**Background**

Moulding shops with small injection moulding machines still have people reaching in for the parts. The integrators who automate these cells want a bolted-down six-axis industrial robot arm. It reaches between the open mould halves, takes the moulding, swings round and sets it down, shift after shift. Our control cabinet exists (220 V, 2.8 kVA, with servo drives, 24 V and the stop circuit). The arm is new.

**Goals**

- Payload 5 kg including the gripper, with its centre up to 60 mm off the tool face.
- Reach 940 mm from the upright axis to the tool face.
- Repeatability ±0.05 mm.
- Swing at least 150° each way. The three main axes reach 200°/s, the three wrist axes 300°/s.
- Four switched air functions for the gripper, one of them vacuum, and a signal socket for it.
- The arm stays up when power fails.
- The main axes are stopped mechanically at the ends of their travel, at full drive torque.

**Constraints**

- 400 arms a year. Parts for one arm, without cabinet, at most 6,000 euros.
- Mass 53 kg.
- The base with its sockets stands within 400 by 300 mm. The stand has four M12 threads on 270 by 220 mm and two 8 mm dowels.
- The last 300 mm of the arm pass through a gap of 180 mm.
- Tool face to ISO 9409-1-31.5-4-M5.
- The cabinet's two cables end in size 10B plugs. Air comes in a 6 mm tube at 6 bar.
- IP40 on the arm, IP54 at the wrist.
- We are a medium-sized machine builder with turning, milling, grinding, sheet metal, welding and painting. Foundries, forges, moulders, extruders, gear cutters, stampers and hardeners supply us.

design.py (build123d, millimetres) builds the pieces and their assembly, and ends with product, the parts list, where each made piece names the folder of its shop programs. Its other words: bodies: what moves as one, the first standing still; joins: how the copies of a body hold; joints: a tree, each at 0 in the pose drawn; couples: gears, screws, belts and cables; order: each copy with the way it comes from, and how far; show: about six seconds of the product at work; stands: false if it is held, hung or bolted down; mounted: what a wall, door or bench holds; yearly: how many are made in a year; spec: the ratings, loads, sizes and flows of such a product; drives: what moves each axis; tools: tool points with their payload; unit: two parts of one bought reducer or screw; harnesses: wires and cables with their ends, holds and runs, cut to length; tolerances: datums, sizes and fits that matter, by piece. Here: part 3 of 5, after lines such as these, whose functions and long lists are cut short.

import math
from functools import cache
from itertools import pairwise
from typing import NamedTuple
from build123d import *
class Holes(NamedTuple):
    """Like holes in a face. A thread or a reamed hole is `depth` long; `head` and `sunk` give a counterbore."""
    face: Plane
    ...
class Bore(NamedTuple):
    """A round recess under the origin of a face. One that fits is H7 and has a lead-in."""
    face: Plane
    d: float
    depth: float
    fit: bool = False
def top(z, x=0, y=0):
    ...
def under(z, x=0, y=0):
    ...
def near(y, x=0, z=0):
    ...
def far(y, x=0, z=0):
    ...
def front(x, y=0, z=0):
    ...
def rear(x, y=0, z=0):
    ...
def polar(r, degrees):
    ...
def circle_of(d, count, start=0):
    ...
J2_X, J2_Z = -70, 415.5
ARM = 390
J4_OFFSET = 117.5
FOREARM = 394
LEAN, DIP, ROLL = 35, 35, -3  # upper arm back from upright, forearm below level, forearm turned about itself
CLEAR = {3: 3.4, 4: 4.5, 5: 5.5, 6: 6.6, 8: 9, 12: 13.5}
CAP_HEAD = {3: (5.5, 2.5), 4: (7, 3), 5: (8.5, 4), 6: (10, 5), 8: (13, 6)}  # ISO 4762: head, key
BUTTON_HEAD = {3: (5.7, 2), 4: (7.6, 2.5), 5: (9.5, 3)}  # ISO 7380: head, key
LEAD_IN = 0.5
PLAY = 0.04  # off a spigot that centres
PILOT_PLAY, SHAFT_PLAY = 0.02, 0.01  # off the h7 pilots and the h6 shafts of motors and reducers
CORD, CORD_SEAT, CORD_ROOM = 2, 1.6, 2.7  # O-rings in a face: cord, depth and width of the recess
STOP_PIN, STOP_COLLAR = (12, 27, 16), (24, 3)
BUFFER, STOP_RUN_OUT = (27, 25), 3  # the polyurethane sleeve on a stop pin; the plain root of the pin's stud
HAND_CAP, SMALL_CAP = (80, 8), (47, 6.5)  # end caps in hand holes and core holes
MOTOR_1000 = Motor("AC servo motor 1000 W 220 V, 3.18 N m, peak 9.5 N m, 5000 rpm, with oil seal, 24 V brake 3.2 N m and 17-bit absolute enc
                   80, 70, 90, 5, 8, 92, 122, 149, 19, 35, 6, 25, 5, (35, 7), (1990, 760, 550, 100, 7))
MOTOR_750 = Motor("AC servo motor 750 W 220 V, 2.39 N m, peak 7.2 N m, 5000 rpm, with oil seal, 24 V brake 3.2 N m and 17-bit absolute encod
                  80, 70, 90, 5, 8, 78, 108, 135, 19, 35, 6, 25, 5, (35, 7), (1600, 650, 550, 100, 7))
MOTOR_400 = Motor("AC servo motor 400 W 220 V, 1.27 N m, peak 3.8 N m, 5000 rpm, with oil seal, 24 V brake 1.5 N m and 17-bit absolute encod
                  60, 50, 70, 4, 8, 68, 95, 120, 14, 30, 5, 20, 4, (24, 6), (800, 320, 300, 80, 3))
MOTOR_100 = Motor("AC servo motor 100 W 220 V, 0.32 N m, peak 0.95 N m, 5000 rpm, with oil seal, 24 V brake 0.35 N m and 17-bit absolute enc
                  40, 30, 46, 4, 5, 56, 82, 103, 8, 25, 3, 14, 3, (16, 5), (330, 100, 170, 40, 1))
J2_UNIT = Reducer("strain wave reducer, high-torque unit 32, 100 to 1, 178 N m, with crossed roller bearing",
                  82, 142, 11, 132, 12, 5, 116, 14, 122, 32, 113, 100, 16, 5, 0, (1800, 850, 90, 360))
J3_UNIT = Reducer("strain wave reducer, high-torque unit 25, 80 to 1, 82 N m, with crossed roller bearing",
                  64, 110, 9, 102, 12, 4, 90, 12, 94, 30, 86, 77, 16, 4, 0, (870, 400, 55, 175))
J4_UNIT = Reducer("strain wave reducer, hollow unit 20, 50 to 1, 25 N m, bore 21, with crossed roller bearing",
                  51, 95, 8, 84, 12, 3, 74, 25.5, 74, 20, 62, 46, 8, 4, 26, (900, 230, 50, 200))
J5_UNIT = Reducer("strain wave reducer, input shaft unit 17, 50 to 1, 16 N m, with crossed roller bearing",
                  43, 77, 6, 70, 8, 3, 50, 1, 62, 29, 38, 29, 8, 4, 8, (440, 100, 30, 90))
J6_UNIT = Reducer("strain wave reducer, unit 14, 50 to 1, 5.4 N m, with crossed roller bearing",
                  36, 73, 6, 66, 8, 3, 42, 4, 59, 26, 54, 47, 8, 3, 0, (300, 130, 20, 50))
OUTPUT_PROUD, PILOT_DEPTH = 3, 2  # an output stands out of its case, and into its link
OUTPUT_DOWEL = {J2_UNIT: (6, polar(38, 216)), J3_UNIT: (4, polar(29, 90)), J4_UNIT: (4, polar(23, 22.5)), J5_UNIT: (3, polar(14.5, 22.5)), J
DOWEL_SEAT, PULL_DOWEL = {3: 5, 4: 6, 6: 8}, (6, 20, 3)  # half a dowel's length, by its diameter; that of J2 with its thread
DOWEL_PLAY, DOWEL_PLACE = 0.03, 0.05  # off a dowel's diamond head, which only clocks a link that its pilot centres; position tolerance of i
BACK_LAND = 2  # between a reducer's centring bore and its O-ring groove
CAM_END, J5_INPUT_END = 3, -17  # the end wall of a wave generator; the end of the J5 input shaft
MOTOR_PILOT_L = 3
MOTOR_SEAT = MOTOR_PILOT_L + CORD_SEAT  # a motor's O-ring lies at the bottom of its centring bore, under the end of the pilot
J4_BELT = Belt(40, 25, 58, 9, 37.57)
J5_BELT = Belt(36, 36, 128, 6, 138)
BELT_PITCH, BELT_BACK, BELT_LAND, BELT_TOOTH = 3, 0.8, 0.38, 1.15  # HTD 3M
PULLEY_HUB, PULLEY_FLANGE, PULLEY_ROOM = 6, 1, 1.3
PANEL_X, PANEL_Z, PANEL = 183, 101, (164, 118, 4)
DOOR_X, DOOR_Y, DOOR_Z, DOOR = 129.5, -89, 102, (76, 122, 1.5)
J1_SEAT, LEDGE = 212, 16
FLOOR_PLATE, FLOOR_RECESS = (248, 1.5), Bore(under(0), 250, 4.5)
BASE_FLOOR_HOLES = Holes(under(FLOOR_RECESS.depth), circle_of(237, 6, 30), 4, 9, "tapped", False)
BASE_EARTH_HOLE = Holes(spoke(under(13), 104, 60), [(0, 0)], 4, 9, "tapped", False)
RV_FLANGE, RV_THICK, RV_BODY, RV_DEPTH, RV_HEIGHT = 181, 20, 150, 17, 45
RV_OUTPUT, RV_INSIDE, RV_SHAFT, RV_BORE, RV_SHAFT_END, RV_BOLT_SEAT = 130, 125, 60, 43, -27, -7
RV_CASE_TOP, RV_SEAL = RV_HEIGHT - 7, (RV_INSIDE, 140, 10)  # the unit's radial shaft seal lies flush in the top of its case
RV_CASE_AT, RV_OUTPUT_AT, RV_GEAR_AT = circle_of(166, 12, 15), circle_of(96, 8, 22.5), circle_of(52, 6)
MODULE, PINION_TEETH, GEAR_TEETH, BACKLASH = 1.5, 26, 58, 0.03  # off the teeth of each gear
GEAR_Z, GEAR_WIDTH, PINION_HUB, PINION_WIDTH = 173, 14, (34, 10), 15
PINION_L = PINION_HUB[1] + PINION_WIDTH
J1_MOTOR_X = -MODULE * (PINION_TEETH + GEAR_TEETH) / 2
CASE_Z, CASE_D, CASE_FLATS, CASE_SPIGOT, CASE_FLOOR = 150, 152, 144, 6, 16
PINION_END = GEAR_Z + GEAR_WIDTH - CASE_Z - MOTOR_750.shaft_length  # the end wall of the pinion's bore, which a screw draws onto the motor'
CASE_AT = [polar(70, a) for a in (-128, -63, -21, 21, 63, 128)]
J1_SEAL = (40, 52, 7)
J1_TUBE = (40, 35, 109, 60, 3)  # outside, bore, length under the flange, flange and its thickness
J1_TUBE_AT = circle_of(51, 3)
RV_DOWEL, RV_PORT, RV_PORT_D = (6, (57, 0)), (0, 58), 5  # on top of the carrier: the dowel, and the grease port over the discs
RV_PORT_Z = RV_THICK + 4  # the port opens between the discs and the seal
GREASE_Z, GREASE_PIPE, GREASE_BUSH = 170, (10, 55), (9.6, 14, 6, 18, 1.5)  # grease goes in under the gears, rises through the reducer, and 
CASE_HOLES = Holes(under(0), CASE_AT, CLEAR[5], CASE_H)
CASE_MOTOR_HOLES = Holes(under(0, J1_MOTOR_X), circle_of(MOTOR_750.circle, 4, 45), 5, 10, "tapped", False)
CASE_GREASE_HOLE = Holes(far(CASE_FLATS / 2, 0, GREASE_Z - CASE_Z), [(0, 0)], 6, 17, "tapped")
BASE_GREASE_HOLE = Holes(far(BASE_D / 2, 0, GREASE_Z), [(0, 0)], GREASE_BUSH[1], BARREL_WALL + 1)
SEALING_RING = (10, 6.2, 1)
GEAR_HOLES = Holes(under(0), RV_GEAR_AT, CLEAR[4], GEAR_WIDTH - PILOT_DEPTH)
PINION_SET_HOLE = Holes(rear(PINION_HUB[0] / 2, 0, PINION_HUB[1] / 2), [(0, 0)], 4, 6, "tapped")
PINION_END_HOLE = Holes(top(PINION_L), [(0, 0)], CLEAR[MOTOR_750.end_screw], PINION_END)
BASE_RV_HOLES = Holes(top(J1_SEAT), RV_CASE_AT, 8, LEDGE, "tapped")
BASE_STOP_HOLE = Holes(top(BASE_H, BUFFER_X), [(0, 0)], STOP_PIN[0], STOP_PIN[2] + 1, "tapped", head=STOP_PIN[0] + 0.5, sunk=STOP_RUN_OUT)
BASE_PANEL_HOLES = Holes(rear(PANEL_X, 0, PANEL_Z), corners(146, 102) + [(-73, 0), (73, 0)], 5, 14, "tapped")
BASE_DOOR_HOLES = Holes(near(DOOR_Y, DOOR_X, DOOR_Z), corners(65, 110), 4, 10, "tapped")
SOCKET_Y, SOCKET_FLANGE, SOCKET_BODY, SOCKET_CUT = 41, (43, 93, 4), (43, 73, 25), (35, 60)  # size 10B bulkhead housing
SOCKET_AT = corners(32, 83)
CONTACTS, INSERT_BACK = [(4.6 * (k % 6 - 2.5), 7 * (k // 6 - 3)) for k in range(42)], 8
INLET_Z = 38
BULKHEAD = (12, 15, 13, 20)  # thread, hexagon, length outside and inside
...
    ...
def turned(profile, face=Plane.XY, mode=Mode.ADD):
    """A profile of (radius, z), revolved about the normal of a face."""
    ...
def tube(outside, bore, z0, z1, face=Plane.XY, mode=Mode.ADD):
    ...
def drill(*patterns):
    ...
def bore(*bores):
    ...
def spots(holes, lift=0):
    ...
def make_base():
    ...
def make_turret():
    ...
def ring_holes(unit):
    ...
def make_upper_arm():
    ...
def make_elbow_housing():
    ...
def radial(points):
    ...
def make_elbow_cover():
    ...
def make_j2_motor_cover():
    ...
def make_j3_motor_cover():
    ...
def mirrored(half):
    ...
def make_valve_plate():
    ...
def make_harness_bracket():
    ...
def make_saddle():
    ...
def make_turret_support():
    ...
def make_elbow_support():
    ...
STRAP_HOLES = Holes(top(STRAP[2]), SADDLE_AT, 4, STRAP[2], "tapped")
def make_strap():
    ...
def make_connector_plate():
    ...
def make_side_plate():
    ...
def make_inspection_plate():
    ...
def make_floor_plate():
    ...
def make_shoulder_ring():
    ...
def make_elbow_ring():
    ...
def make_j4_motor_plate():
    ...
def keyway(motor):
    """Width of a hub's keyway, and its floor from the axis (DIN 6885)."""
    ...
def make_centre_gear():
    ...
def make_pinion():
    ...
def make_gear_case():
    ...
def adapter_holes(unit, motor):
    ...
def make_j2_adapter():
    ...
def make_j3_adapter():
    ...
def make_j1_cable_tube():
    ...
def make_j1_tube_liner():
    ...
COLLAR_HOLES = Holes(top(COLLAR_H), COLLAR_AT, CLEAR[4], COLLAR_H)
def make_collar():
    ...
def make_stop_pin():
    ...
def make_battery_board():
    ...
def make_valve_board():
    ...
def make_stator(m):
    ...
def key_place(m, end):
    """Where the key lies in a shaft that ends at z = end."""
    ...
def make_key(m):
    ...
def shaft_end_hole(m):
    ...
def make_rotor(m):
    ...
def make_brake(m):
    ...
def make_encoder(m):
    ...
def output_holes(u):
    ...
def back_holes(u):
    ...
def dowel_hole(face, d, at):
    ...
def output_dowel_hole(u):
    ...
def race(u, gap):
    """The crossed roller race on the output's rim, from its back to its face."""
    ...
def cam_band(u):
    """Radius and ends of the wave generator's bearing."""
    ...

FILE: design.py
def make_reducer_case(u):
    spline, pilot, ring, face = u.spline / 2, (u.pilot - PILOT_PLAY) / 2, race(u, 0.3), u.height - OUTPUT_PROUD
    body = (u.body - PILOT_PLAY) / 2
    step = ring[0][1] + (0.6 if u.spline > u.output else 0)
    back = [(spline, 3.5 - u.depth), (u.shaft / 2 + 0.3, 3.5 - u.depth), (u.shaft / 2 + 0.3, -u.depth)] if u.shaft else [(spline, -u.depth, -0.3)]
    with BuildPart() as case:
        turned([*back, (pilot, -u.depth, -LEAD_IN), (pilot, 0), (u.flange / 2, 0), (u.flange / 2, u.thick), (body, u.thick), (body, face, -LEAD_IN),
                (ring[0][0], face), *ring[:0:-1], (ring[0][0], step), (spline, step)])
        drill(Holes(top(u.thick), circle_of(u.circle, u.screws, 180 / u.screws), CLEAR[u.screw], u.thick))
        if u in ADAPTER:
            tube(u.spline + 2 * (BACK_LAND + CORD_ROOM), u.spline + 2 * BACK_LAND, -u.depth, CORD_SEAT - u.depth, mode=Mode.SUBTRACT)
        if u in ADAPTER or u is J4_UNIT:
            drill(back_holes(u))
    return case.part


def make_reducer_output(u):
    ring, hole = race(u, 0), u.shaft / 2 + 0.3 if u is J4_UNIT else 0
    with BuildPart() as output:
        turned([(hole, ring[0][1]), *ring, (ring[-1][0], u.height, -0.3), (hole, u.height)])
        drill(output_holes(u), output_dowel_hole(u))
        if u is J6_UNIT:
            bore(Bore(top(u.height), FLANGE_PILOT, PILOT_DEPTH))
    return output.part


def make_flexspline(u):
    r, end, hole = u.spline / 2 - 0.3, race(u, 0)[0][1], max(u.shaft / 2 + 0.5, 6)
    with BuildPart() as cup:
        turned([(r, cam_band(u)[1]), (r, end), (hole, end), (hole, end - 1.2), (r - 0.6, end - 1.2), (r - 0.6, cam_band(u)[1])])
    return cup.part


def make_wave_generator(u, m, flange):
    """Keyed to the shaft of a motor whose flange lies at z = flange, and drawn onto its end by a screw."""
    (r, z0, z1), end, (w, floor) = cam_band(u), flange + m.shaft_length, keyway(m)
    with BuildPart() as cam:
        tube(2 * r, 0, z0, z1)
        tube(m.shaft + 12, 0, flange + 6, end + CAM_END)
        tube(m.shaft, 0, flange, end, mode=Mode.SUBTRACT)
        prism(top(flange), oblong(0, floor, -w / 2, w / 2), m.shaft_length, mode=Mode.SUBTRACT)
        drill(Holes(top(end + CAM_END), [(0, 0)], CLEAR[m.end_screw], CAM_END))
    return cam.part


J4_INPUT_HOLES = Holes(under(J4_INPUT_END), J4_INPUT_AT, 3, 5, "tapped")


def make_j4_wave_generator():
    r, z0, z1 = cam_band(J4_UNIT)
    with BuildPart() as cam:
        tube(J4_UNIT.shaft, J4_BORE, J4_INPUT_END, J4_UNIT.height - 1)
        tube(J4_INPUT, J4_BORE, J4_INPUT_END, -J4_UNIT.depth - 0.4)
        tube(2 * r, J4_BORE, z0, z1)
        drill(J4_INPUT_HOLES)
    return cam.part


J5_INPUT_KEY = key_place(MOTOR_100, J5_INPUT_END + MOTOR_100.key_length + 3.5)


def make_j5_wave_generator():
    r, z0, z1 = cam_band(J5_UNIT)
    with BuildPart() as cam:
        turned([(0, J5_INPUT_END), (J5_UNIT.shaft / 2, J5_INPUT_END, -LEAD_IN), (J5_UNIT.shaft / 2, race(J5_UNIT, 0.3)[0][1]), (0, race(J5_UNIT, 0.3)[0][1])])
        tube(2 * r, 0, z0, z1)
        add(J5_INPUT_KEY * make_key(MOTOR_100), mode=Mode.SUBTRACT)
    return cam.part


# Bought cycloidal unit: z = 0 is the seat of its flange

RV_BACK_HOLES = Holes(under(-RV_DEPTH), CASE_AT, 5, 12, "tapped")
RV_TUBE_HOLES = Holes(top(RV_HEIGHT), J1_TUBE_AT, 3, 6, "tapped")
RV_GEAR_HOLES = Holes(under(RV_SHAFT_END), RV_GEAR_AT, 4, 10, "tapped")
RV_DOWEL_HOLE = dowel_hole(top(RV_HEIGHT), *RV_DOWEL)


def make_cycloidal_case():
    with BuildPart() as case:
        turned([(RV_INSIDE / 2, -RV_DEPTH), (RV_BODY / 2 - PLAY, -RV_DEPTH, -1), (RV_BODY / 2 - PLAY, RV_CASE_TOP, -1), (RV_INSIDE / 2, RV_CASE_TOP)])
        tube(RV_FLANGE, RV_INSIDE, 0, RV_THICK)
        tube(RV_INSIDE + 10, 0, 0, RV_THICK, mode=Mode.SUBTRACT)  # the ring of pins
        bore(Bore(under(-RV_DEPTH), RV_INSIDE + 2 * CORD_ROOM, CORD_SEAT), Bore(top(RV_CASE_TOP), *RV_SEAL[1:], True))
        drill(Holes(top(RV_THICK), RV_CASE_AT, CLEAR[8], RV_THICK), RV_BACK_HOLES)
    return case.part


def make_cycloidal_carrier():
    low = CASE_SPIGOT + 1 - RV_DEPTH
    with BuildPart() as carrier:
        tube(RV_INSIDE - 0.6, RV_SHAFT + 0.6, low, RV_HEIGHT - 6)
        tube(RV_SEAL[0], RV_INSIDE - 2, RV_CASE_TOP - RV_SEAL[2] + 1, RV_HEIGHT - 6)  # the seal's land
        turned([(J1_TUBE[0] / 2, RV_HEIGHT - 6), (RV_OUTPUT / 2 - PLAY, RV_HEIGHT - 6), (RV_OUTPUT / 2 - PLAY, RV_HEIGHT, -LEAD_IN), (J1_TUBE[0] / 2, RV_HEIGHT)])
        bore(Bore(top(RV_HEIGHT), J1_TUBE[0] + 2 * CORD_ROOM, CORD_SEAT), Bore(top(RV_HEIGHT, *RV_PORT), RV_PORT_D + 2 * CORD + 0.4, CORD_SEAT))
        for z in (0, RV_THICK / 2):  # the two discs
            tube(RV_INSIDE + 9.4, RV_INSIDE - 2, z + 0.3, z + RV_THICK / 2 - 0.3)
        tube(RV_SHAFT + 8.6, 0, RV_THICK - 0.3, RV_THICK + 8.3, mode=Mode.SUBTRACT)  # the input shaft's bearing
        drill(Holes(under(low), RV_OUTPUT_AT, CLEAR[8], RV_HEIGHT - low, head=14, sunk=RV_BOLT_SEAT - low), RV_TUBE_HOLES, RV_DOWEL_HOLE)
        drill(Holes(top(RV_HEIGHT), [RV_PORT], RV_PORT_D, RV_HEIGHT - RV_PORT_Z + 3), Holes(far(RV_INSIDE / 2, 0, RV_PORT_Z), [(0, 0)], 4, 5))
    return carrier.part


def make_cycloidal_input():
    r = (RV_SHAFT - PILOT_PLAY) / 2
    with BuildPart() as shaft:
        turned([(RV_BORE / 2, RV_SHAFT_END), (r, RV_SHAFT_END, -LEAD_IN), (r, RV_HEIGHT - 7), (RV_BORE / 2, RV_HEIGHT - 7)])
        tube(RV_SHAFT + 8, RV_BORE, RV_THICK, RV_THICK + 8)
        drill(RV_GEAR_HOLES)
    return shaft.part


# Bought belts and pulleys: the driven pulley lies at the origin, the motor's on +x

def pitch_radius(count):
    return count * BELT_PITCH / (2 * math.pi)


def belt_point(b, s, h):
    """The point s along the loop, clockwise from the top of the driven pulley, and h outside the pitch line."""
    r1, r2 = pitch_radius(b.driven), pitch_radius(b.driver)
    a = math.asin((r1 - r2) / b.centres)
    run, wrap = b.centres * math.cos(a), r2 * (math.pi - 2 * a)
    if s < run:
        return (r1 + h) * math.sin(a) + s * math.cos(a), (r1 + h) * math.cos(a) - s * math.sin(a)
    if s < run + wrap:
        t = math.pi / 2 - a - (s - run) / r2
        return b.centres + (r2 + h) * math.cos(t), (r2 + h) * math.sin(t)
    s -= run + wrap
    if s < run:
        return b.centres + (r2 + h) * math.sin(a) - s * math.cos(a), -(r2 + h) * math.cos(a) - s * math.sin(a)
    t = a - math.pi / 2 - (s - run) / r1
    return (r1 + h) * math.cos(t), (r1 + h) * math.sin(t)


def pulley_turns(b):
    """The angles at which the driven and the motor's pulley mesh with the belt."""
    r2 = pitch_radius(b.driver)
    a = math.asin((pitch_radius(b.driven) - r2) / b.centres)
    return 90 - math.degrees(a) + 180 / b.driven, 90 - math.degrees(a + (BELT_PITCH / 2 - b.centres * math.cos(a)) / r2)


def make_belt(b):
    r1, r2 = pitch_radius(b.driven) + BELT_BACK, pitch_radius(b.driver) + BELT_BACK
    lean = 90 - math.degrees(math.asin((r1 - r2) / b.centres))
    (x1, y1), (x2, y2) = polar(r1, lean), polar(r2, lean)
    tooth = [(-0.9, 0), (-0.5, BELT_TOOTH), (0.5, BELT_TOOTH), (0.9, 0)]
    with BuildPart() as belt:
        with BuildLine() as back:
            Line((x1, y1), (b.centres + x2, y2))
            ThreePointArc((b.centres + x2, y2), (b.centres + r2, 0), (b.centres + x2, -y2))
            Line((b.centres + x2, -y2), (x1, -y1))
            ThreePointArc((x1, -y1), (-r1, 0), (x1, y1))
        inside = Wire.make_polygon([belt_point(b, (k + 0.5) * BELT_PITCH + s, -BELT_LAND - h) for k in range(b.teeth) for s, h in tooth])
        extrude(Pos(0, 0, -b.width / 2) * Face(back.wire(), [inside]), b.width, dir=(0, 0, 1))
    return belt.part


def pulley_rim(count, width, z, flanges):
    """Teeth from z up; gives the top. A driven pulley has no outer flange, so that the belt slides onto it."""
    r, face = pitch_radius(count) - BELT_LAND, width + PULLEY_ROOM
    groove = [(-1.05, 0), (-0.7, 1.28), (0.7, 1.28), (1.05, 0)]
    prism(top(z + PULLEY_FLANGE), outline([polar(r - h, 360 * k / count + math.degrees(s / r)) for k in range(count) for s, h in groove]), face + PULLEY_FLANGE)
    for low in (z, z + PULLEY_FLANGE + face)[:flanges]:
        tube(2 * r + 4.4, 0, low, low + PULLEY_FLANGE)
    return z + face + 2 * PULLEY_FLANGE


def belt_line(width, hub=PULLEY_HUB):
    return hub + PULLEY_FLANGE + (width + PULLEY_ROOM) / 2


PULLEY_SET_HOLE = Holes(far(9, 0, PULLEY_HUB / 2), [(0, 0)], 3, 5.5, "tapped")


def make_keyed_pulley(count, width, flanges=2):
    w, floor = keyway(MOTOR_100)
    with BuildPart() as pulley:
        tube(2 * PULLEY_SET_HOLE.face.origin.Y, 0, 0, PULLEY_HUB)
        length = pulley_rim(count, width, PULLEY_HUB, flanges)
        tube(MOTOR_100.shaft, 0, 0, length, mode=Mode.SUBTRACT)
        prism(Plane.XY, oblong(0, floor, -w / 2, w / 2), length, mode=Mode.SUBTRACT)
        drill(PULLEY_SET_HOLE)
    return pulley.part


def make_hollow_pulley():
    with BuildPart() as pulley:
        tube(J4_INPUT + 5, J4_INPUT, 0, PILOT_DEPTH)
        length = pulley_rim(J4_BELT.driven, J4_BELT.width, PILOT_DEPTH, 1)
        drill(Holes(top(length), [(0, 0)], J4_BORE, length), Holes(top(length), J4_INPUT_AT, CLEAR[3], length - PILOT_DEPTH))
    return pulley.part


# Bought small parts

@cache
def make_screw(standard, d, length):
    head, key = {"ISO4762": CAP_HEAD, "ISO7380": BUTTON_HEAD}[standard][d]
    crown = [(head / 2, d, -d / 10), (0, d)] if standard == "ISO4762" else [(head / 2, 0.1 * d), (0.36 * head, 0.42 * d, 0.4 * d), (0.2 * head, 0.55 * d), (0, 0.55 * d)]
    with BuildPart() as screw:
        turned([(0, -length), (d / 2, -length, -d / 10), (d / 2, 0), (head / 2, 0), *crown])
        prism(top(crown[-1][1]), hexagon(key), -0.55 * crown[-1][1], mode=Mode.SUBTRACT)
    return screw.part


def make_set_screw(d, length):
    with BuildPart() as screw:
        turned([(0, -length), (d / 2, -length, -d / 8), (d / 2, 0), (0, 0)])
        prism(Plane.XY, hexagon(d / 2), -0.4 * length, mode=Mode.SUBTRACT)
    return screw.part


def make_post(d, across, length, stud):
    with BuildPart() as post:
        prism(Plane.XY, hexagon(across), length)
        tube(d, 0, -stud, 0)
        drill(Holes(top(length), [(0, 0)], d, 2.5 * d))
    return post.part


def make_standoff():
    with BuildPart() as standoff:
        tube(STUD[0], 3, 0, STUD[1])
    return standoff.part


def make_pad():
    with BuildPart() as pad:
        prism(Plane.XY, panel(*BRACKET_PAD[:2], 2), BRACKET_PAD[2])
    return pad.part


def make_clinch_nut():
    shank, length, body, height = CLINCH_NUT
    with BuildPart() as nut:
        tube(shank, 4, -length, 0)
        tube(body, 4, 0, height)
    return nut.part


def make_sealing_ring():
    with BuildPart() as ring:
        tube(*SEALING_RING[:2], 0, SEALING_RING[2])
    return ring.part


def make_lock_washer():
    outside, hole, t = LOCK_WASHER
    with BuildPart() as washer:
        prism(Plane.XY, outline([polar(outside / 2 - 0.8 * (k % 2), 15 * k) for k in range(24)]) - disc(hole), t)
    return washer.part


def make_o_ring(d):
    with BuildPart() as ring:
        Torus((d + CORD) / 2, CORD / 2)
    return ring.part


def make_lip_seal(d, outside, w):
    r, rim = d / 2, outside / 2
    with BuildPart() as seal:
        turned([(r + 0.8, 0), (rim, 0, -LEAD_IN), (rim, w), (rim - 1.5, w), (rim - 1.5, 1.5), (r + 2.2, 1.5), (r + 2.2, w - 1), (r + 0.8, w - 1), (r - 0.1, w - 2.5)])
    return seal.part


def make_bearing_ring(inner):
    d, outside, w = BEARING
    with BuildPart() as ring:
        tube(*((d + 5.5, d) if inner else (outside, d + 5.7)), 0, w)
        tube(d + (9 if inner else 9.2), d + 1, *((3, w - 3) if inner else (2.9, w - 2.9)), mode=Mode.ADD if inner else Mode.SUBTRACT)  # the row of balls
        chamfer(ring.edges().filter_by(GeomType.CIRCLE).group_by(SortBy.RADIUS)[0 if inner else -1], LEAD_IN)
    return ring.part


def make_buffer():
    (d, h), hole = BUFFER, STOP_PIN[0] / 2 - GROMMET_GRIP
    with BuildPart() as buffer:
        turned([(hole, 0, -1.5), (d / 2, 0), (d / 2, h, 1.5), (hole, h)])
    return buffer.part

def make_dowel(d, length=0, draw_thread=0):
    """It stands on its shank. The lands of its head lie on y, across the radius of the joint."""
    length = length or 2 * DOWEL_SEAT[d]
    shank, r, head = length - DOWEL_SEAT[d], d / 2, (d - DOWEL_PLAY) / 2
    with BuildPart() as dowel:
        turned([(0, shank), (head, shank), (head, length, -0.3), (0, length)])
        prism(top(shank), mirrored([(0.23 * r, -r), (0.85 * r, 0), (0.23 * r, r)]), length - shank, mode=Mode.INTERSECT)
        turned([(0, 0), (r, 0, -0.4), (r, shank), (0, shank)])
        if draw_thread:
            drill(Holes(under(0), [(0, 0)], draw_thread, d, "tapped", False))
    return dowel.part


def make_saddle_liner():
    # Drawn without its slit
    outside, inside, length = SADDLE_LINER
    with BuildPart() as liner:
        turned([(inside / 2, -length / 2, 1), (outside / 2, -length / 2), (outside / 2, length / 2), (inside / 2, length / 2, 1)])
    return liner.part


def make_bush(hole, seat, length, flange, t, *ways):
    # A split grommet, drawn without its slit
    r = seat / 2 + GROMMET_GRIP
    with BuildPart() as bush:
        turned([(hole / 2, -length, -LEAD_IN), (r, -length, -LEAD_IN), (r, 0), (flange / 2, 0), (flange / 2, t, 1), (hole / 2, t, LEAD_IN)])
        drill(*[Holes(top(t), [(x, 0)], d, length + t) for x, d in ways])
    return bush.part


def make_collar_grommet():
    # Its lips lie on both ends of the collar's bore. It is drawn without its slit
    hole, seat, lip, t = COLLAR_BUSH
    r, back = seat / 2 + GROMMET_GRIP, -COLLAR_SPIGOT[1]
    with BuildPart() as grommet:
        turned([(hole / 2, back - 1.5 * t, 1), (seat / 2 - LEAD_IN, back - 1.5 * t), (lip / 2, back - t / 2), (lip / 2, back), (r, back),
                (r, COLLAR_H - t), (lip / 2, COLLAR_H - t), (lip / 2, COLLAR_H), (hole / 2, COLLAR_H, 1)])
    return grommet.part


def make_end_cap(d, w):
    # A steel cup in a rubber skin of 1.2, drawn in one
    r = d / 2 + 0.25
    with BuildPart() as cap:
        turned([(0, 0), (r, 0, -LEAD_IN), (r, -w, -1), (r - 2, -w), (r - 2, -2), (0, -2)])
    return cap.part


def make_grease_nipple():
    with BuildPart() as nipple:
        turned([(0, -5.5), (3, -5.5), (3, 3), (2.2, 5), (3.25, 7.5), (1.5, 10), (0, 10)])
        prism(Plane.XY, hexagon(7), 3)
    return nipple.part


def make_grease_pipe():
    d, length = GREASE_PIPE
    with BuildPart() as pipe:
        turned([(0, -7), (3, -7, -LEAD_IN), (3, 0), (d / 2, 0, -LEAD_IN), (d / 2, length - 5), (0, length - 5)])
        prism(top(length), hexagon(d + 1), -5)
        drill(Holes(top(length), [(0, 0)], 3, length + 7, head=6, sunk=7))
    return pipe.part


def make_p_clip(d, reach=CLIP_REACH):
    """Its screw stands at the origin, and the bundle runs along x."""
    r = d / 2
    with BuildPart() as clip:
        prism(Plane.XY, oblong(-CLIP_W / 2, CLIP_W / 2, -reach, 5), 2 * CLIP_T)
        loop = rear(0, -reach, r + CLIP_T)
        tube(2 * (r + CLIP_T), 0, -CLIP_W / 2, CLIP_W / 2, loop)
        tube(2 * r, 0, -CLIP_W / 2, CLIP_W / 2, loop, Mode.SUBTRACT)
        drill(Holes(top(2 * CLIP_T), [(0, 0)], CLEAR[4], 2 * CLIP_T))
    return clip.part


def insert_lugs(mode):
    """The ears by which an insert is fixed in its housing."""
    prism(top(6), panel(SOCKET_CUT[0] - 1, SOCKET_CUT[1] + 5, 2), 2, mode=mode)


def make_socket_housing():
    (w, h, t), (_, length, high) = SOCKET_FLANGE, SOCKET_BODY
    with BuildPart() as housing:
        prism(Plane.XY, panel(w, h, 4), t)
        prism(Plane.XY, panel(w, length, 4), high)
        for side in (-1, 1):  # the locking lever on its two pivots
            tube(9, 0, length / 2, length / 2 + 4, Plane((0, 0, 13), (1, 0, 0), (0, side, 0)))
            prism(near(side * (length / 2 + 0.6) + 0.6), outline([(-6, 9), (w / 2 + 6, 12), (w / 2 + 6, 20), (4, high - 1), (-6, high - 1)]), 1.2)
        prism(top(12), oblong(w / 2 + 3, w / 2 + 6, -length / 2, length / 2), 8)
        prism(Plane.XY, panel(SOCKET_CUT[0] - 1, SOCKET_CUT[1] - 1, 2), high, mode=Mode.SUBTRACT)
        insert_lugs(Mode.SUBTRACT)
        drill(Holes(top(t), SOCKET_AT, CLEAR[4], t))
    return housing.part


def make_socket_insert():
    with BuildPart() as insert:
        prism(top(-INSERT_BACK), panel(SOCKET_CUT[0] - 1, SOCKET_CUT[1] - 1, 2), INSERT_BACK + 10)
        insert_lugs(Mode.ADD)
        with BuildSketch(top(10)):
            with Locations(*CONTACTS):
                Circle(0.8)
        extrude(amount=10)
    return insert.part


def make_bulkhead():
    d, across, outside, inside = BULKHEAD
    with BuildPart() as union:
        turned([(2, -3), (3, -3), (3, -inside), (d / 2, -inside, -1), (d / 2, outside - 2), (d / 2 - 1, outside - 2), (d / 2 - 1, outside), (3, outside), (3, 1), (2, 1)])
        prism(Plane.XY, hexagon(across) - disc(d), outside - 4)
    return union.part


def make_bulkhead_nut():
    with BuildPart() as nut:
        prism(Plane.XY, hexagon(BULKHEAD[1]) - disc(BULKHEAD[0]), 4)
    return nut.part


def make_blanking_plug():
    with BuildPart() as plug:
        turned([(0, -12), (3, -12, -LEAD_IN), (3, 2), (2.2, 3), (2.2, 14), (3.5, 15), (3.5, 17), (0, 17)])
    return plug.part


def make_tool_socket():
    flange, barrel = TOOL_SOCKET
    with BuildPart() as socket:
        prism(Plane.XY, panel(flange, flange, 3), 2)
        tube(barrel, 0, -10, 12)
        drill(Holes(top(2), TOOL_SOCKET_AT, CLEAR[3], 2), Holes(top(12), circle_of(10, 6), 1.5, 8))
    return socket.part


def make_socket_cap():
    with BuildPart() as cap:
        turned([(TOOL_SOCKET[1] / 2, 5), (13, 5), (13, 15, -1), (3, 15), (3, 18, 1), (0, 18), (0, 12), (TOOL_SOCKET[1] / 2, 12)])
        drill(Holes(top(15), circle_of(29, 8, 22.5), 5, 10))
        with BuildSketch(top(15)):  # its keeper
            with Locations((-14, -1)):
                SlotOverall(28, 5, rotation=6)
                SlotOverall(24, 1.6, rotation=6, mode=Mode.SUBTRACT)
        extrude(amount=1.5)
    return cap.part


def island_ports():
    """The mouths of the push-in ports, in the valve plate's coordinates."""
    roof, face = PLATE_T + ISLAND[2] + VALVE[2] + PORT[1], ISLAND_X + ISLAND[0] / 2 - VALVE[0] - PORT[1]
    return {**{f"port{k + 1}": top(roof, VALVE_PORT_X, y) for k, y in enumerate(VALVE_Y[:-1])},
            "supply": front(face, VALVE_Y[-1], SUPPLY_Z), "tap": near(10 - ISLAND[1] / 2 - PORT[1], AIR_TAB[0], PORT_Z)}


def push_in_port(mouth):
    tube(PORT[0], 0, -PORT[1], 0, mouth)
    tube(6, 0, -PORT[1], 0, mouth, Mode.SUBTRACT)


ISLAND_SOCKET = far(ISLAND[1] / 2 - 10, ISLAND_X, 28)
EJECTOR_PORT = rear(BOX_FRONT + BOX_T + EJECTOR[0] + PORT[1], 0, EJECTOR_PORT_Z)
EJECTOR_HOLES = Holes(front(BOX_FRONT + BOX_T), [(0, z) for z in EJECTOR_Z], 4, 9, "tapped")


def make_valve_island():
    length, w, h = ISLAND
    with BuildPart() as island:
        prism(top(PLATE_T, ISLAND_X), panel(length, w, 3), ISLAND_FOOT)
        prism(top(PLATE_T, ISLAND_X), panel(length, w - 20, 1), h)
        for y in VALVE_Y:
            prism(top(PLATE_T + h, ISLAND_X + (length - VALVE[0]) / 2, y), panel(*VALVE[:2], 1), VALVE[2])
        for mouth in island_ports().values():
            push_in_port(mouth)
        prism(ISLAND_SOCKET, panel(15.2, 6), -5, mode=Mode.SUBTRACT)
        drill(Holes(top(PLATE_T + ISLAND_FOOT, ISLAND_X), ISLAND_AT, CLEAR[3], ISLAND_FOOT))
    return island.part


def make_ejector():
    length, w, h = EJECTOR
    with BuildPart() as ejector:
        prism(top(VACUUM_Z - 11), oblong(BOX_FRONT + BOX_T, BOX_FRONT + BOX_T + length, -w / 2, w / 2, 1), h)
        push_in_port(EJECTOR_PORT)
        drill(EJECTOR_HOLES, Holes(EJECTOR_HOLES.face, [(0, VACUUM_Z)], BULKHEAD[0], BULKHEAD[3] + 1))
    return ejector.part


# Where the links and units lie

def within(frame, face):
    return frame * face.location


def pattern(frame, holes, lift=0):
    return [frame * spot for spot in spots(holes, lift)]


def turn(degrees):
    return Rot(0, 0, degrees)


def lift(z):
    return Pos(0, 0, z)


FLIP = Rot(180, 0, 0)
BASE_AT = Location()
TURRET_AT = lift(TURRET_Z)
ARM_AT = Pos(J2_X, 0, J2_Z) * Rot(0, LEAN, 0)
ELBOW_AT = ARM_AT * lift(ARM) * Rot(0, -LEAN - DIP, 0)
FORK_AT = ELBOW_AT * Pos(-FOREARM, 0, J4_OFFSET) * Rot(ROLL, 0, 0)
WRIST_AT = FORK_AT * Rot(0, DIP, 0)
HAND_AT = WRIST_AT * Rot(0, 180, 0)
BOX_AT = ELBOW_AT * lift(ELBOW_TOP)

PANEL_AT, DOOR_AT = BASE_PANEL_HOLES.face.location, BASE_DOOR_HOLES.face.location
SOCKETS_AT = [PANEL_AT * Pos(side * SOCKET_Y, 0, PANEL[2]) * turn(90 - 90 * side) for side in (1, -1)]
INLET_AT = PANEL_AT * Pos(0, INLET_Z, PANEL[2])
HARNESS_BRACKET_AT = Pos(PANEL_X, 0, PANEL_Z + BRACKET_Z)
EARTHS_AT = {"Base": within(BASE_AT, BASE_EARTH_HOLE.face), "Turret": within(TURRET_AT, TURRET_EARTH_HOLE.face), "Elbow": within(ELBOW_AT, ELBOW_EARTH_HOLE.face),
             "Fork": within(FORK_AT, FORK_EARTH_HOLE.face), "Arm": within(ARM_AT, ARM_EARTH_HOLE.face), "Bracket": pattern(HARNESS_BRACKET_AT, EARTH_HOLE)[0],
             "Screen": within(ELBOW_AT, ELBOW_SCREEN_HOLE.face)}
LOCK_WASHERS_AT = [at * lift(EARTH_RING) for at in EARTHS_AT.values()] + pattern(HARNESS_BRACKET_AT, BRACKET_HOLES, PANEL[2])
STOPS_AT = [within(BASE_AT, BASE_STOP_HOLE.face)] + [within(ARM_AT, hole.face) for hole in ARM_STOP_HOLES]
STUDS_AT = DOOR_AT * lift(DOOR[2]) * Rot(0, 180, 0)
BATTERY_BOARD_AT = STUDS_AT * lift(STUD[1])

J1_AT, GEAR_CASE_AT, J1_TUBE_TOP = lift(J1_SEAT), lift(CASE_Z), J1_SEAT + RV_HEIGHT + J1_TUBE[4]
GREASE_INLET_AT, GREASE_OUTLET_AT = within(GEAR_CASE_AT, CASE_GREASE_HOLE.face), within(TURRET_AT, OUTLET_HOLE.face)
J1_MOTOR_AT = Pos(J1_MOTOR_X, 0, CASE_Z)
J1_ROTOR_AT = J1_MOTOR_AT * turn(180 + 180 / PINION_TEETH)
PINION_AT = J1_ROTOR_AT * lift(MOTOR_750.shaft_length + PINION_END - PINION_L)

J2_AT, J2_OUTPUT_AT = within(TURRET_AT, TURRET_J2_BORE.face), within(ARM_AT, near(-JOINT_Y))
J3_AT, J3_OUTPUT_AT = within(ELBOW_AT, ELBOW_J3_BORE.face), within(ARM_AT, near(-JOINT_Y, 0, ARM))
J2_MOTOR_Z, J3_MOTOR_Z = (-unit.depth - ADAPTER[unit][0] for unit in (J2_UNIT, J3_UNIT))
J2_MOTOR_AT, J3_MOTOR_AT = J2_AT * lift(J2_MOTOR_Z) * turn(-90), J3_AT * lift(J3_MOTOR_Z)
J2_COVER_AT, J3_COVER_AT = within(TURRET_AT, TURRET_COVER_HOLES.face), within(ELBOW_AT, ELBOW_COVER_HOLES.face)
TURRET_POST_AT = within(J2_MOTOR_AT, TURRET_POST_HOLE.face)
TURRET_CLIP_AT = TURRET_POST_AT * lift(TURRET_POST[2])
COLLARS_AT = [within(TURRET_AT, TURRET_COLLAR), within(ELBOW_AT, ELBOW_COLLAR)]
SUPPORTS_AT = [at * lift(COLLAR_H) for at in COLLARS_AT]
CABLE_STRAP_AT = within(ARM_AT, ARM_STRAP_HOLES.face)
SADDLE_LINER_AT = within(CABLE_STRAP_AT, far(0, 0, STRAP[2] + SADDLE_D / 2))

J4_AT = within(ELBOW_AT, ELBOW_J4_BORE.face)
NECK_AT_J4 = J4_AT * turn(-ROLL)
J4_BELT_Z = J4_INPUT_END + PILOT_DEPTH - belt_line(J4_BELT.width, PILOT_DEPTH)
J4_SHAFT_AT = J4_AT * turn(J4_MOTOR_ANGLE + pulley_turns(J4_BELT)[0])
J4_STATOR_AT = J4_AT * Pos(*J4_MOTOR_AT, J4_PLATE_Z)
J4_ROTOR_AT = J4_STATOR_AT * turn(J4_MOTOR_ANGLE + pulley_turns(J4_BELT)[1])
J4_PULLEY_AT = J4_ROTOR_AT * lift(J4_BELT_Z - belt_line(J4_BELT.width) - J4_PLATE_Z)
J4_BRACKET_AT = ELBOW_AT * Pos(NOSE_X - J4_PLATE_Z, 0, J4_OFFSET + J4_BRACKET_Y) * turn(180)
PADS_AT = [at * Pos(BRACKET_PAD[0] / 2 - BRACKET[0] - 1, 0, z) for at, z in ((HARNESS_BRACKET_AT, BRACKET[3]), (J4_BRACKET_AT, -BRACKET_PAD[2]))]

J5_AT, J5_OUTPUT_AT = (within(link, far(J5_SEAT - J5_UNIT.thick)) for link in (FORK_AT, WRIST_AT))
J5_PULLEY_Y = -FORK_HALF - 0.5
J5_SHAFT_AT = J5_AT * turn(-pulley_turns(J5_BELT)[0])
J5_MOTOR_PLATE_AT = within(FORK_AT, FORK_PLATE_HOLES.face)
J5_MOTOR_AT, J5_ROTOR_AT = J5_MOTOR_PLATE_AT * turn(-90), J5_MOTOR_PLATE_AT * turn(pulley_turns(J5_BELT)[1])
J5_PULLEYS_AT = [within(FORK_AT, near(J5_PULLEY_Y)) * turn(pulley_turns(J5_BELT)[0]), J5_ROTOR_AT * lift(PLATE_SEAT - J5_PULLEY_Y)]
SIDES_AT = [within(FORK_AT, holes.face) for holes in FORK_COVER_HOLES]
FORK_POST_AT = within(FORK_AT, far(FORK_WEB, FORK_POST_X, -CLIP_REACH))
CLIPS_AT = [FORK_POST_AT * lift(FORK_POST[2]), within(FORK_AT, FORK_CLIP_HOLE.face) * turn(180)]
TRUNNION_AT_WRIST = within(WRIST_AT, WRIST_FAR_BORE.face)
J6_AT, J6_MOTOR_AT = HAND_AT * lift(J6_SEAT), HAND_AT * lift(J6_MOTOR_Z)

MOTORS = [MOTOR_750, MOTOR_1000, MOTOR_400, MOTOR_100, MOTOR_100, MOTOR_100]
STATORS_AT = [J1_MOTOR_AT, J2_MOTOR_AT, J3_MOTOR_AT, J4_STATOR_AT, J5_MOTOR_AT, J6_MOTOR_AT]
ROTORS_AT = [J1_ROTOR_AT, J2_MOTOR_AT, J3_MOTOR_AT, J4_ROTOR_AT, J5_ROTOR_AT, J6_MOTOR_AT]
KEYS_AT = [at * key_place(m, m.shaft_length) for m, at in zip(MOTORS, ROTORS_AT)] + [J5_SHAFT_AT * J5_INPUT_KEY]
OIL_SEALS_AT = [at * lift(MOTOR_PILOT_L - m.seal[1]) for m, at in zip(MOTORS, STATORS_AT)]
MOTOR_RINGS_AT = [at * lift(MOTOR_SEAT - CORD_SEAT / 2) for at in STATORS_AT]

OUTPUTS_AT = {J2_UNIT: J2_OUTPUT_AT, J3_UNIT: J3_OUTPUT_AT, J4_UNIT: NECK_AT_J4, J5_UNIT: J5_OUTPUT_AT, J6_UNIT: J6_AT}
DOWEL_HOLES = [(J1_AT, RV_DOWEL_HOLE), *[(at, output_dowel_hole(u)) for u, at in OUTPUTS_AT.items()], (NECK_AT_J4, NECK_DOWEL_HOLE)]
*AXIS_DOWELS_AT, FORK_DOWEL_AT = (pattern(at, hole, -hole.depth)[0] * turn(radial(hole.at)[0][2]) for at, hole in DOWEL_HOLES)
# The dowels of J2 to J6 stand in the links; their heads slide into the strain wave units, to 1 mm above the floor of the hole
LINK_DOWELS_AT = [at * lift(1 + (PULL_DOWEL[1] if u is J2_UNIT else 2 * DOWEL_SEAT[OUTPUT_DOWEL[u][0]])) * FLIP for at, u in zip(AXIS_DOWELS_AT[1:], OUTPUTS_AT)]
HAND_CAPS_AT = [within(FORK_AT, front(CROTCH)), within(TURRET_AT, TURRET_HAND_HOLE.face)]
SMALL_CAPS_AT = [within(ARM_AT, hole.face) for hole in ARM_CORE_HOLES]

RISER_BUSH_AT = within(ELBOW_AT, ELBOW_RISER.face)
OUTLETS_AT = [within(BOX_AT, front(BOX_FRONT, y, OUTLET_Z)) for y in OUTLET_Y]
VACUUM_AT, TAP_AT = within(BOX_AT, front(BOX_FRONT, 0, VACUUM_Z)), within(BOX_AT, near(TAB_Y, AIR_TAB[0], PORT_Z))
UNIONS = {"Bulkhead union-1": (INLET_AT, PANEL[2]), "Self-sealing union-1": (TAP_AT, PLATE_T),  # each with the wall that its nut bears on
          **{f"Bulkhead union-{k}": (at, BOX_T) for k, at in enumerate(OUTLETS_AT, 2)}}
CLINCH_NUTS_AT = [at * FLIP for holes in (PLATE_POST_HOLES, PLATE_LIP_HOLES) for at in pattern(BOX_AT, holes, -PLATE_T)]
TOOL_SOCKET_AT_TAB = within(BOX_AT, PLATE_SOCKET_HOLES.face)
VALVE_BOARD_AT_PLATE = BOX_AT * Pos(*VALVE_BOARD_XY, STUD[1])

CAP, BUTTON = "ISO4762", "ISO7380"
SCREWS = {  # cap screws are of class 12.9, button heads of 10.9
    "J1 case screw": (CAP, 8, 35, pattern(BASE_AT, BASE_RV_HOLES, RV_THICK)),
    "J1 tube screw": (CAP, 3, 8, pattern(J1_AT, RV_TUBE_HOLES, J1_TUBE[4])),
    "J1 output screw": (CAP, 8, 65, pattern(TURRET_AT, TURRET_RV_HOLES, RV_HEIGHT - RV_BOLT_SEAT)),
    "Centre gear screw": (CAP, 4, 20, pattern(lift(GEAR_Z), GEAR_HOLES)),
    "Gear case screw": (CAP, 5, 55, pattern(GEAR_CASE_AT, CASE_HOLES)),
    "Grease outlet screw": (CAP, 6, 10, [GREASE_OUTLET_AT * lift(SEALING_RING[2])]),
    "J1 motor screw": (CAP, 5, 16, pattern(GEAR_CASE_AT, CASE_MOTOR_HOLES, MOTOR_750.flange)),
    "J1 shaft screw": (CAP, 5, 12, pattern(PINION_AT, PINION_END_HOLE)),
    "Floor plate screw": (BUTTON, 4, 8, pattern(BASE_AT, BASE_FLOOR_HOLES, FLOOR_PLATE[1])),
    "Connector plate screw": (CAP, 5, 12, pattern(BASE_AT, BASE_PANEL_HOLES, PANEL[2])),
    "Socket screw": (CAP, 4, 8, pattern(PANEL_AT, PANEL_SOCKET_HOLES, SOCKET_FLANGE[2])),
    "Bracket screw": (BUTTON, 4, 10, pattern(HARNESS_BRACKET_AT, BRACKET_HOLES, PANEL[2] + LOCK_WASHER[2])),
    **{f"{link} earth screw": (CAP, 4, 6 if link == "Bracket" else 8, [at * lift(EARTH_RING + LOCK_WASHER[2])]) for link, at in EARTHS_AT.items()},
    "Side plate screw": (BUTTON, 4, 8, pattern(BASE_AT, BASE_DOOR_HOLES, DOOR[2])),
    "Battery board screw": (BUTTON, 3, 6, [BATTERY_BOARD_AT * Pos(x, y, BOARD_T) for x, y in STUD_AT]),
    "J2 motor screw": (CAP, 5, 16, pattern(J2_MOTOR_AT, adapter_holes(J2_UNIT, MOTOR_1000)[1], MOTOR_1000.flange)),
    "J2 shaft screw": (CAP, 5, 12, pattern(J2_MOTOR_AT, shaft_end_hole(MOTOR_1000), CAM_END)),
    "J2 adapter screw": (CAP, 4, 25, pattern(J2_MOTOR_AT, adapter_holes(J2_UNIT, MOTOR_1000)[0])),
    "J2 case screw": (CAP, 5, 25, pattern(TURRET_AT, TURRET_J2_HOLES, J2_UNIT.thick)),
    "J2 cover screw": (CAP, 4, 10, pattern(TURRET_AT, TURRET_COVER_HOLES, COVER_SEAT)),
    "Turret collar screw": (CAP, 4, 20, pattern(COLLARS_AT[0], COLLAR_HOLES, SUPPORT_T)),
    "Turret clip screw": (CAP, 4, 8, [TURRET_CLIP_AT * lift(2 * CLIP_T)]),
    "Shoulder ring screw": (CAP, 5, 25, pattern(ARM_AT, ring_holes(J2_UNIT), RING_T)),
    "Elbow ring screw": (CAP, 4, 25, pattern(ARM_AT, ring_holes(J3_UNIT), RING_T)),
    "Strap screw": (CAP, 4, 10, pattern(ARM_AT, ARM_STRAP_HOLES, STRAP[2])),
    "Saddle screw": (CAP, 4, 6, pattern(CABLE_STRAP_AT, STRAP_HOLES, SADDLE[2])),
    "J3 motor screw": (CAP, 4, 16, pattern(J3_MOTOR_AT, adapter_holes(J3_UNIT, MOTOR_400)[1], MOTOR_400.flange)),
    "J3 shaft screw": (CAP, 4, 10, pattern(J3_MOTOR_AT, shaft_end_hole(MOTOR_400), CAM_END)),
    "J3 adapter screw": (CAP, 3, 20, pattern(J3_MOTOR_AT, adapter_holes(J3_UNIT, MOTOR_400)[0])),
    "J3 case screw": (CAP, 4, 20, pattern(ELBOW_AT, ELBOW_J3_HOLES, J3_UNIT.thick)),
    "J3 cover screw": (CAP, 4, 10, pattern(ELBOW_AT, ELBOW_COVER_HOLES, COVER_SEAT)),
    "Elbow collar screw": (CAP, 4, 20, pattern(COLLARS_AT[1], COLLAR_HOLES, SUPPORT_T)),
    "Elbow cover screw": (CAP, 4, 10, pattern(ELBOW_AT, ELBOW_REAR_HOLES, COVER_SEAT)),
    "Inspection plate screw": (BUTTON, 4, 8, pattern(ELBOW_AT, ELBOW_BELT_PLATE_HOLES, BELT_PLATE[2])),
    "J4 case screw": (CAP, 3, 16, pattern(ELBOW_AT, ELBOW_J4_HOLES, J4_UNIT.thick)),

    "J4 pulley screw": (CAP, 3, 16, pattern(J4_SHAFT_AT, J4_INPUT_HOLES, 2 * belt_line(J4_BELT.width, 0))),
    "J4 motor screw": (CAP, 4, 10, [J4_STATOR_AT * Pos(x, y, -MOTOR_100.flange) * FLIP for x, y in SMALL_MOTOR_AT]),
    "J4 plate screw": (CAP, 4, 10, pattern(J4_AT, back_holes(J4_UNIT), J4_POST[2] + MOTOR_PLATE_T)),
    "J4 bracket screw": (BUTTON, 4, 8, pattern(J4_BRACKET_AT, BRACKET_HOLES, MOTOR_PLATE_T)),
    "Valve plate screw": (CAP, 5, 12, pattern(ELBOW_AT, ELBOW_TOP_HOLES, PLATE_T)),
    "Island screw": (CAP, 3, 10, pattern(BOX_AT, PLATE_ISLAND_HOLES, ISLAND_FOOT)),
    "Valve board screw": (BUTTON, 3, 6, [VALVE_BOARD_AT_PLATE * Pos(x, y, BOARD_T) for x, y in VALVE_BOARD_AT]),
    "Tool socket screw": (BUTTON, 3, 6, pattern(BOX_AT, PLATE_SOCKET_HOLES, 2)),
    "Ejector screw": (CAP, 4, 8, pattern(BOX_AT, EJECTOR_HOLES, BOX_T)),
    "Box side screw": (BUTTON, 4, 8, pattern(BOX_AT, PLATE_LIP_HOLES, BOX_T)),
    "Box roof screw": (BUTTON, 4, 8, [BOX_AT * Pos(x, y, VALVE_BOX_H) for x, y in BOX_POST_AT]),
    "Neck screw": (CAP, 5, 30, pattern(NECK_AT_J4, NECK_FORK_HOLES, FORK_END_WALL)),
    "J4 output screw": (CAP, 4, 16, pattern(NECK_AT_J4, output_holes(J4_UNIT), NECK_OUTPUT_HOLES.depth)),
    "J4 tube screw": (CAP, 3, 8, pattern(NECK_AT_J4 * lift(NECK_WEB), J4_TUBE_HOLES)),
    "J5 case screw": (CAP, 3, 12, pattern(FORK_AT, FORK_J5_HOLES, J5_UNIT.thick)),
    "J5 motor screw": (CAP, 4, 10, [J5_MOTOR_AT * Pos(x, y, -MOTOR_100.flange) * FLIP for x, y in SMALL_MOTOR_AT]),
    "J5 plate screw": (CAP, 4, 10, pattern(FORK_AT, FORK_PLATE_HOLES, MOTOR_PLATE_T)),
    "Clip screw": (CAP, 4, 8, [at * lift(2 * CLIP_T) for at in CLIPS_AT]),
    "Belt cover screw": (CAP, 3, 10, pattern(FORK_AT, FORK_COVER_HOLES[0], GASKET_GAP + COVER_SEAT)),
    "Cable cover screw": (CAP, 3, 10, pattern(FORK_AT, FORK_COVER_HOLES[1], GASKET_GAP + COVER_SEAT)),
    "J5 output screw": (CAP, 4, 12, pattern(J5_OUTPUT_AT, output_holes(J5_UNIT), WRIST_OUTPUT_HOLES.depth)),
    "Trunnion screw": (CAP, 3, 20, pattern(TRUNNION_AT_WRIST, TRUNNION_HOLES, -TRUNNION_HOLES.sunk)),
    "Housing screw": (CAP, 4, 16, pattern(HAND_AT, HOUSING_TOP_HOLES, WRIST_HOUSING_HOLES.depth)),
    "Lid screw": (CAP, 3, 8, pattern(WRIST_AT, WRIST_LID_HOLES, LID_T - LID_SCALLOPS[0].depth)),
    "J6 motor screw": (CAP, 4, 12, pattern(HAND_AT, HOUSING_MOTOR_HOLES, MOTOR_100.flange)),
    "J6 shaft screw": (CAP, 3, 8, pattern(J6_MOTOR_AT, shaft_end_hole(MOTOR_100), CAM_END)),
    "J6 case screw": (CAP, 3, 12, pattern(HAND_AT, HOUSING_J6_HOLES, J6_UNIT.thick)),
    "Front cap screw": (CAP, 3, 16, pattern(HAND_AT, CAP_HOLES, -CAP_HOLES.sunk)),
    "Flange screw": (CAP, 3, 16, pattern(HAND_AT, FLANGE_HOLES, -FLANGE_HOLES.sunk)),
}


def screws(name):
    *size, places = SCREWS[name]
    return [place * make_screw(*size) for place in places]


def each(places, piece):
    return [place * piece for place in places]


if __name__ == "__main__":
    assembly = Compound(children=[
        BASE_AT * make_base(),  # Base-1
        PANEL_AT * make_connector_plate(),  # Connector plate-1
        *each(SOCKETS_AT, make_socket_housing()),  # Socket housing
        *each(SOCKETS_AT, make_socket_insert()),  # Socket insert
        *each([HARNESS_BRACKET_AT, J4_BRACKET_AT], make_harness_bracket()),  # Harness bracket
        *each(PADS_AT, make_pad()),  # Chafe pad
        *each(LOCK_WASHERS_AT, make_lock_washer()),  # Earth lock washer
        within(BASE_AT, BASE_FLOOR_HOLES.face) * make_floor_plate(),  # Floor plate-1
        DOOR_AT * make_side_plate(),  # Side plate-1
        *each([STUDS_AT * Pos(*p) for p in STUD_AT] + [VALVE_BOARD_AT_PLATE * Pos(*p, -STUD[1]) for p in VALVE_BOARD_AT], make_standoff()),  # Clinch standoff
        BATTERY_BOARD_AT * make_battery_board(),  # Battery board-1
        *each(STOPS_AT, make_stop_pin()),  # Stop pin
        *each([at * lift(STOP_COLLAR[1]) for at in STOPS_AT], make_buffer()),  # Stop buffer
        J1_AT * make_cycloidal_case(),  # J1 reducer case-1
        J1_AT * make_cycloidal_carrier(),  # J1 reducer output-1
        J1_AT * make_cycloidal_input(),  # J1 reducer input-1
        within(J1_AT, under(RV_CASE_TOP)) * make_lip_seal(*RV_SEAL),  # J1 reducer seal-1
        lift(GEAR_Z) * make_centre_gear(),  # Centre gear-1
        PINION_AT * make_pinion(),  # Pinion-1
        within(PINION_AT, PINION_SET_HOLE.face) * lift(-0.1) * make_set_screw(4, 5),  # Pinion set screw-1
        GEAR_CASE_AT * make_gear_case(),  # Gear case-1
        GEAR_CASE_AT * lift(CASE_FLOOR - J1_SEAL[2]) * make_lip_seal(*J1_SEAL),  # J1 lip seal-1
        within(BASE_AT, BASE_GREASE_HOLE.face) * make_bush(*GREASE_BUSH),  # Grease pipe grommet-1
        GREASE_INLET_AT * make_grease_pipe(),  # Grease pipe-1
        GREASE_INLET_AT * lift(GREASE_PIPE[1]) * make_grease_nipple(),  # Grease nipple-1
        J1_AT * Pos(*RV_PORT, RV_HEIGHT - CORD_SEAT / 2) * make_o_ring(RV_PORT_D),  # Grease port O-ring-1
        GREASE_OUTLET_AT * make_sealing_ring(),  # Outlet sealing ring-1
        J1_AT * lift(CORD_SEAT / 2 - RV_DEPTH) * make_o_ring(RV_INSIDE),  # Gear case O-ring-1
        J1_AT * lift(RV_HEIGHT - CORD_SEAT / 2) * make_o_ring(J1_TUBE[0]),  # J1 tube O-ring-1
        J1_AT * lift(RV_HEIGHT) * make_j1_cable_tube(),  # J1 cable tube-1
        lift(J1_TUBE_TOP) * make_j1_tube_liner(),  # J1 tube liner-1
        *each(STATORS_AT[:1], make_stator(MOTOR_750)),  # Motor 750 W stator
        *each(ROTORS_AT[:1], make_rotor(MOTOR_750)),  # Motor 750 W rotor
        *each(STATORS_AT[:1], make_brake(MOTOR_750)),  # Motor 750 W brake
        *each(STATORS_AT[:1], make_encoder(MOTOR_750)),  # Motor 750 W encoder
        *each(OIL_SEALS_AT[:1], make_lip_seal(MOTOR_750.shaft, *MOTOR_750.seal)),  # Motor 750 W seal
        *each(STATORS_AT[1:2], make_stator(MOTOR_1000)),  # Motor 1000 W stator
        *each(ROTORS_AT[1:2], make_rotor(MOTOR_1000)),  # Motor 1000 W rotor
        *each(STATORS_AT[1:2], make_brake(MOTOR_1000)),  # Motor 1000 W brake
        *each(STATORS_AT[1:2], make_encoder(MOTOR_1000)),  # Motor 1000 W encoder
        *each(OIL_SEALS_AT[1:2], make_lip_seal(MOTOR_1000.shaft, *MOTOR_1000.seal)),  # Motor 1000 W seal
        *each(STATORS_AT[2:3], make_stator(MOTOR_400)),  # Motor 400 W stator
        *each(ROTORS_AT[2:3], make_rotor(MOTOR_400)),  # Motor 400 W rotor
        *each(STATORS_AT[2:3], make_brake(MOTOR_400)),  # Motor 400 W brake
        *each(STATORS_AT[2:3], make_encoder(MOTOR_400)),  # Motor 400 W encoder
        *each(OIL_SEALS_AT[2:3], make_lip_seal(MOTOR_400.shaft, *MOTOR_400.seal)),  # Motor 400 W seal
        *each(STATORS_AT[3:], make_stator(MOTOR_100)),  # Motor 100 W stator
        *each(ROTORS_AT[3:], make_rotor(MOTOR_100)),  # Motor 100 W rotor
        *each(STATORS_AT[3:], make_brake(MOTOR_100)),  # Motor 100 W brake
        *each(STATORS_AT[3:], make_encoder(MOTOR_100)),  # Motor 100 W encoder
        *each(OIL_SEALS_AT[3:], make_lip_seal(MOTOR_100.shaft, *MOTOR_100.seal)),  # Motor 100 W seal
        *each(KEYS_AT[:2], make_key(MOTOR_750)),  # Key 6x6
        *each(KEYS_AT[2:3], make_key(MOTOR_400)),  # Key 5x5
        *each(KEYS_AT[3:], make_key(MOTOR_100)),  # Key 3x3
        *each(MOTOR_RINGS_AT[:2], make_o_ring(MOTOR_750.pilot - 2 * CORD)),  # Large motor O-ring
        MOTOR_RINGS_AT[2] * make_o_ring(MOTOR_400.pilot - 2 * CORD),  # J3 motor O-ring-1
        MOTOR_RINGS_AT[5] * make_o_ring(MOTOR_100.pilot - 2 * CORD),  # J6 motor O-ring-1
        AXIS_DOWELS_AT[0] * make_dowel(6),  # Dowel 6x16-1
        LINK_DOWELS_AT[0] * make_dowel(*PULL_DOWEL),  # Pull dowel-1
        *each([*LINK_DOWELS_AT[1:3], FORK_DOWEL_AT], make_dowel(4)),  # Dowel 4x12
        *each(LINK_DOWELS_AT[3:], make_dowel(3)),  # Dowel 3x10
        *each(HAND_CAPS_AT, make_end_cap(*HAND_CAP)),  # Sealing cap
        *each(SMALL_CAPS_AT, make_end_cap(*SMALL_CAP)),  # Small sealing cap
        TURRET_AT * make_turret(),  # Turret-1
        J2_MOTOR_AT * make_j2_adapter(),  # J2 motor adapter-1
        J2_AT * lift(CORD_SEAT / 2 - J2_UNIT.depth) * make_o_ring(J2_UNIT.spline + 2 * BACK_LAND),  # J2 adapter O-ring-1
        J2_AT * make_reducer_case(J2_UNIT),  # J2 reducer case-1
        J2_OUTPUT_AT * make_reducer_output(J2_UNIT),  # J2 reducer output-1
        J2_OUTPUT_AT * make_flexspline(J2_UNIT),  # J2 flexspline-1
        J2_MOTOR_AT * lift(-J2_MOTOR_Z) * make_wave_generator(J2_UNIT, MOTOR_1000, J2_MOTOR_Z),  # J2 wave generator-1
        J2_COVER_AT * make_j2_motor_cover(),  # J2 motor cover-1
        TURRET_POST_AT * make_post(*TURRET_POST),  # Turret post-1
        TURRET_CLIP_AT * make_p_clip(*TURRET_CLIP),  # Turret clip-1
        *each(COLLARS_AT, make_collar()),  # Cable collar
        *each(COLLARS_AT, make_collar_grommet()),  # Collar grommet
        SUPPORTS_AT[0] * make_turret_support(),  # Turret cable support-1
        SUPPORTS_AT[1] * make_elbow_support(),  # Elbow cable support-1
        ARM_AT * make_upper_arm(),  # Upper arm-1
        within(ARM_AT, ring_holes(J2_UNIT).face) * make_shoulder_ring(),  # Shoulder ring-1
        within(ARM_AT, ring_holes(J3_UNIT).face) * make_elbow_ring(),  # Elbow ring-1
        CABLE_STRAP_AT * make_strap(),  # Cable strap-1
        CABLE_STRAP_AT * lift(STRAP[2]) * make_saddle(),  # Cable saddle-1
        SADDLE_LINER_AT * make_saddle_liner(),  # Saddle liner-1
        ELBOW_AT * make_elbow_housing(),  # Elbow housing-1
        J3_MOTOR_AT * make_j3_adapter(),  # J3 motor adapter-1
        J3_AT * lift(CORD_SEAT / 2 - J3_UNIT.depth) * make_o_ring(J3_UNIT.spline + 2 * BACK_LAND),  # J3 adapter O-ring-1
        J3_AT * make_reducer_case(J3_UNIT),  # J3 reducer case-1
        J3_OUTPUT_AT * make_reducer_output(J3_UNIT),  # J3 reducer output-1
        J3_OUTPUT_AT * make_flexspline(J3_UNIT),  # J3 flexspline-1
        J3_AT * make_wave_generator(J3_UNIT, MOTOR_400, J3_MOTOR_Z),  # J3 wave generator-1
        J3_COVER_AT * make_j3_motor_cover(),  # J3 motor cover-1
        within(ELBOW_AT, ELBOW_REAR_HOLES.face) * make_elbow_cover(),  # Elbow cover-1
        within(ELBOW_AT, ELBOW_BELT_HOLE.face) * make_inspection_plate(),  # Inspection plate-1
        J4_AT * make_reducer_case(J4_UNIT),  # J4 reducer case-1
        NECK_AT_J4 * make_reducer_output(J4_UNIT),  # J4 reducer output-1
        NECK_AT_J4 * make_flexspline(J4_UNIT),  # J4 flexspline-1
        J4_SHAFT_AT * make_j4_wave_generator(),  # J4 wave generator-1
        within(J4_SHAFT_AT, under(J4_INPUT_END + PILOT_DEPTH)) * make_hollow_pulley(),  # J4 hollow pulley-1
        J4_PULLEY_AT * make_keyed_pulley(J4_BELT.driver, J4_BELT.width),  # J4 motor pulley-1
        J4_AT * lift(J4_BELT_Z) * turn(J4_MOTOR_ANGLE) * make_belt(J4_BELT),  # J4 belt-1
        *each(pattern(J4_AT, back_holes(J4_UNIT)), make_post(*J4_POST)),  # J4 post
        J4_AT * lift(J4_PLATE_Z) * make_j4_motor_plate(),  # J4 motor plate-1
        BOX_AT * make_valve_plate(),  # Valve plate-1
        *each(CLINCH_NUTS_AT, make_clinch_nut()),  # Clinch nut
        RISER_BUSH_AT * make_bush(*RISER_BUSH, RISER_HOSE_WAY),  # Riser grommet-1
        BOX_AT * make_valve_island(),  # Valve island-1
        VALVE_BOARD_AT_PLATE * make_valve_board(),  # Valve board-1
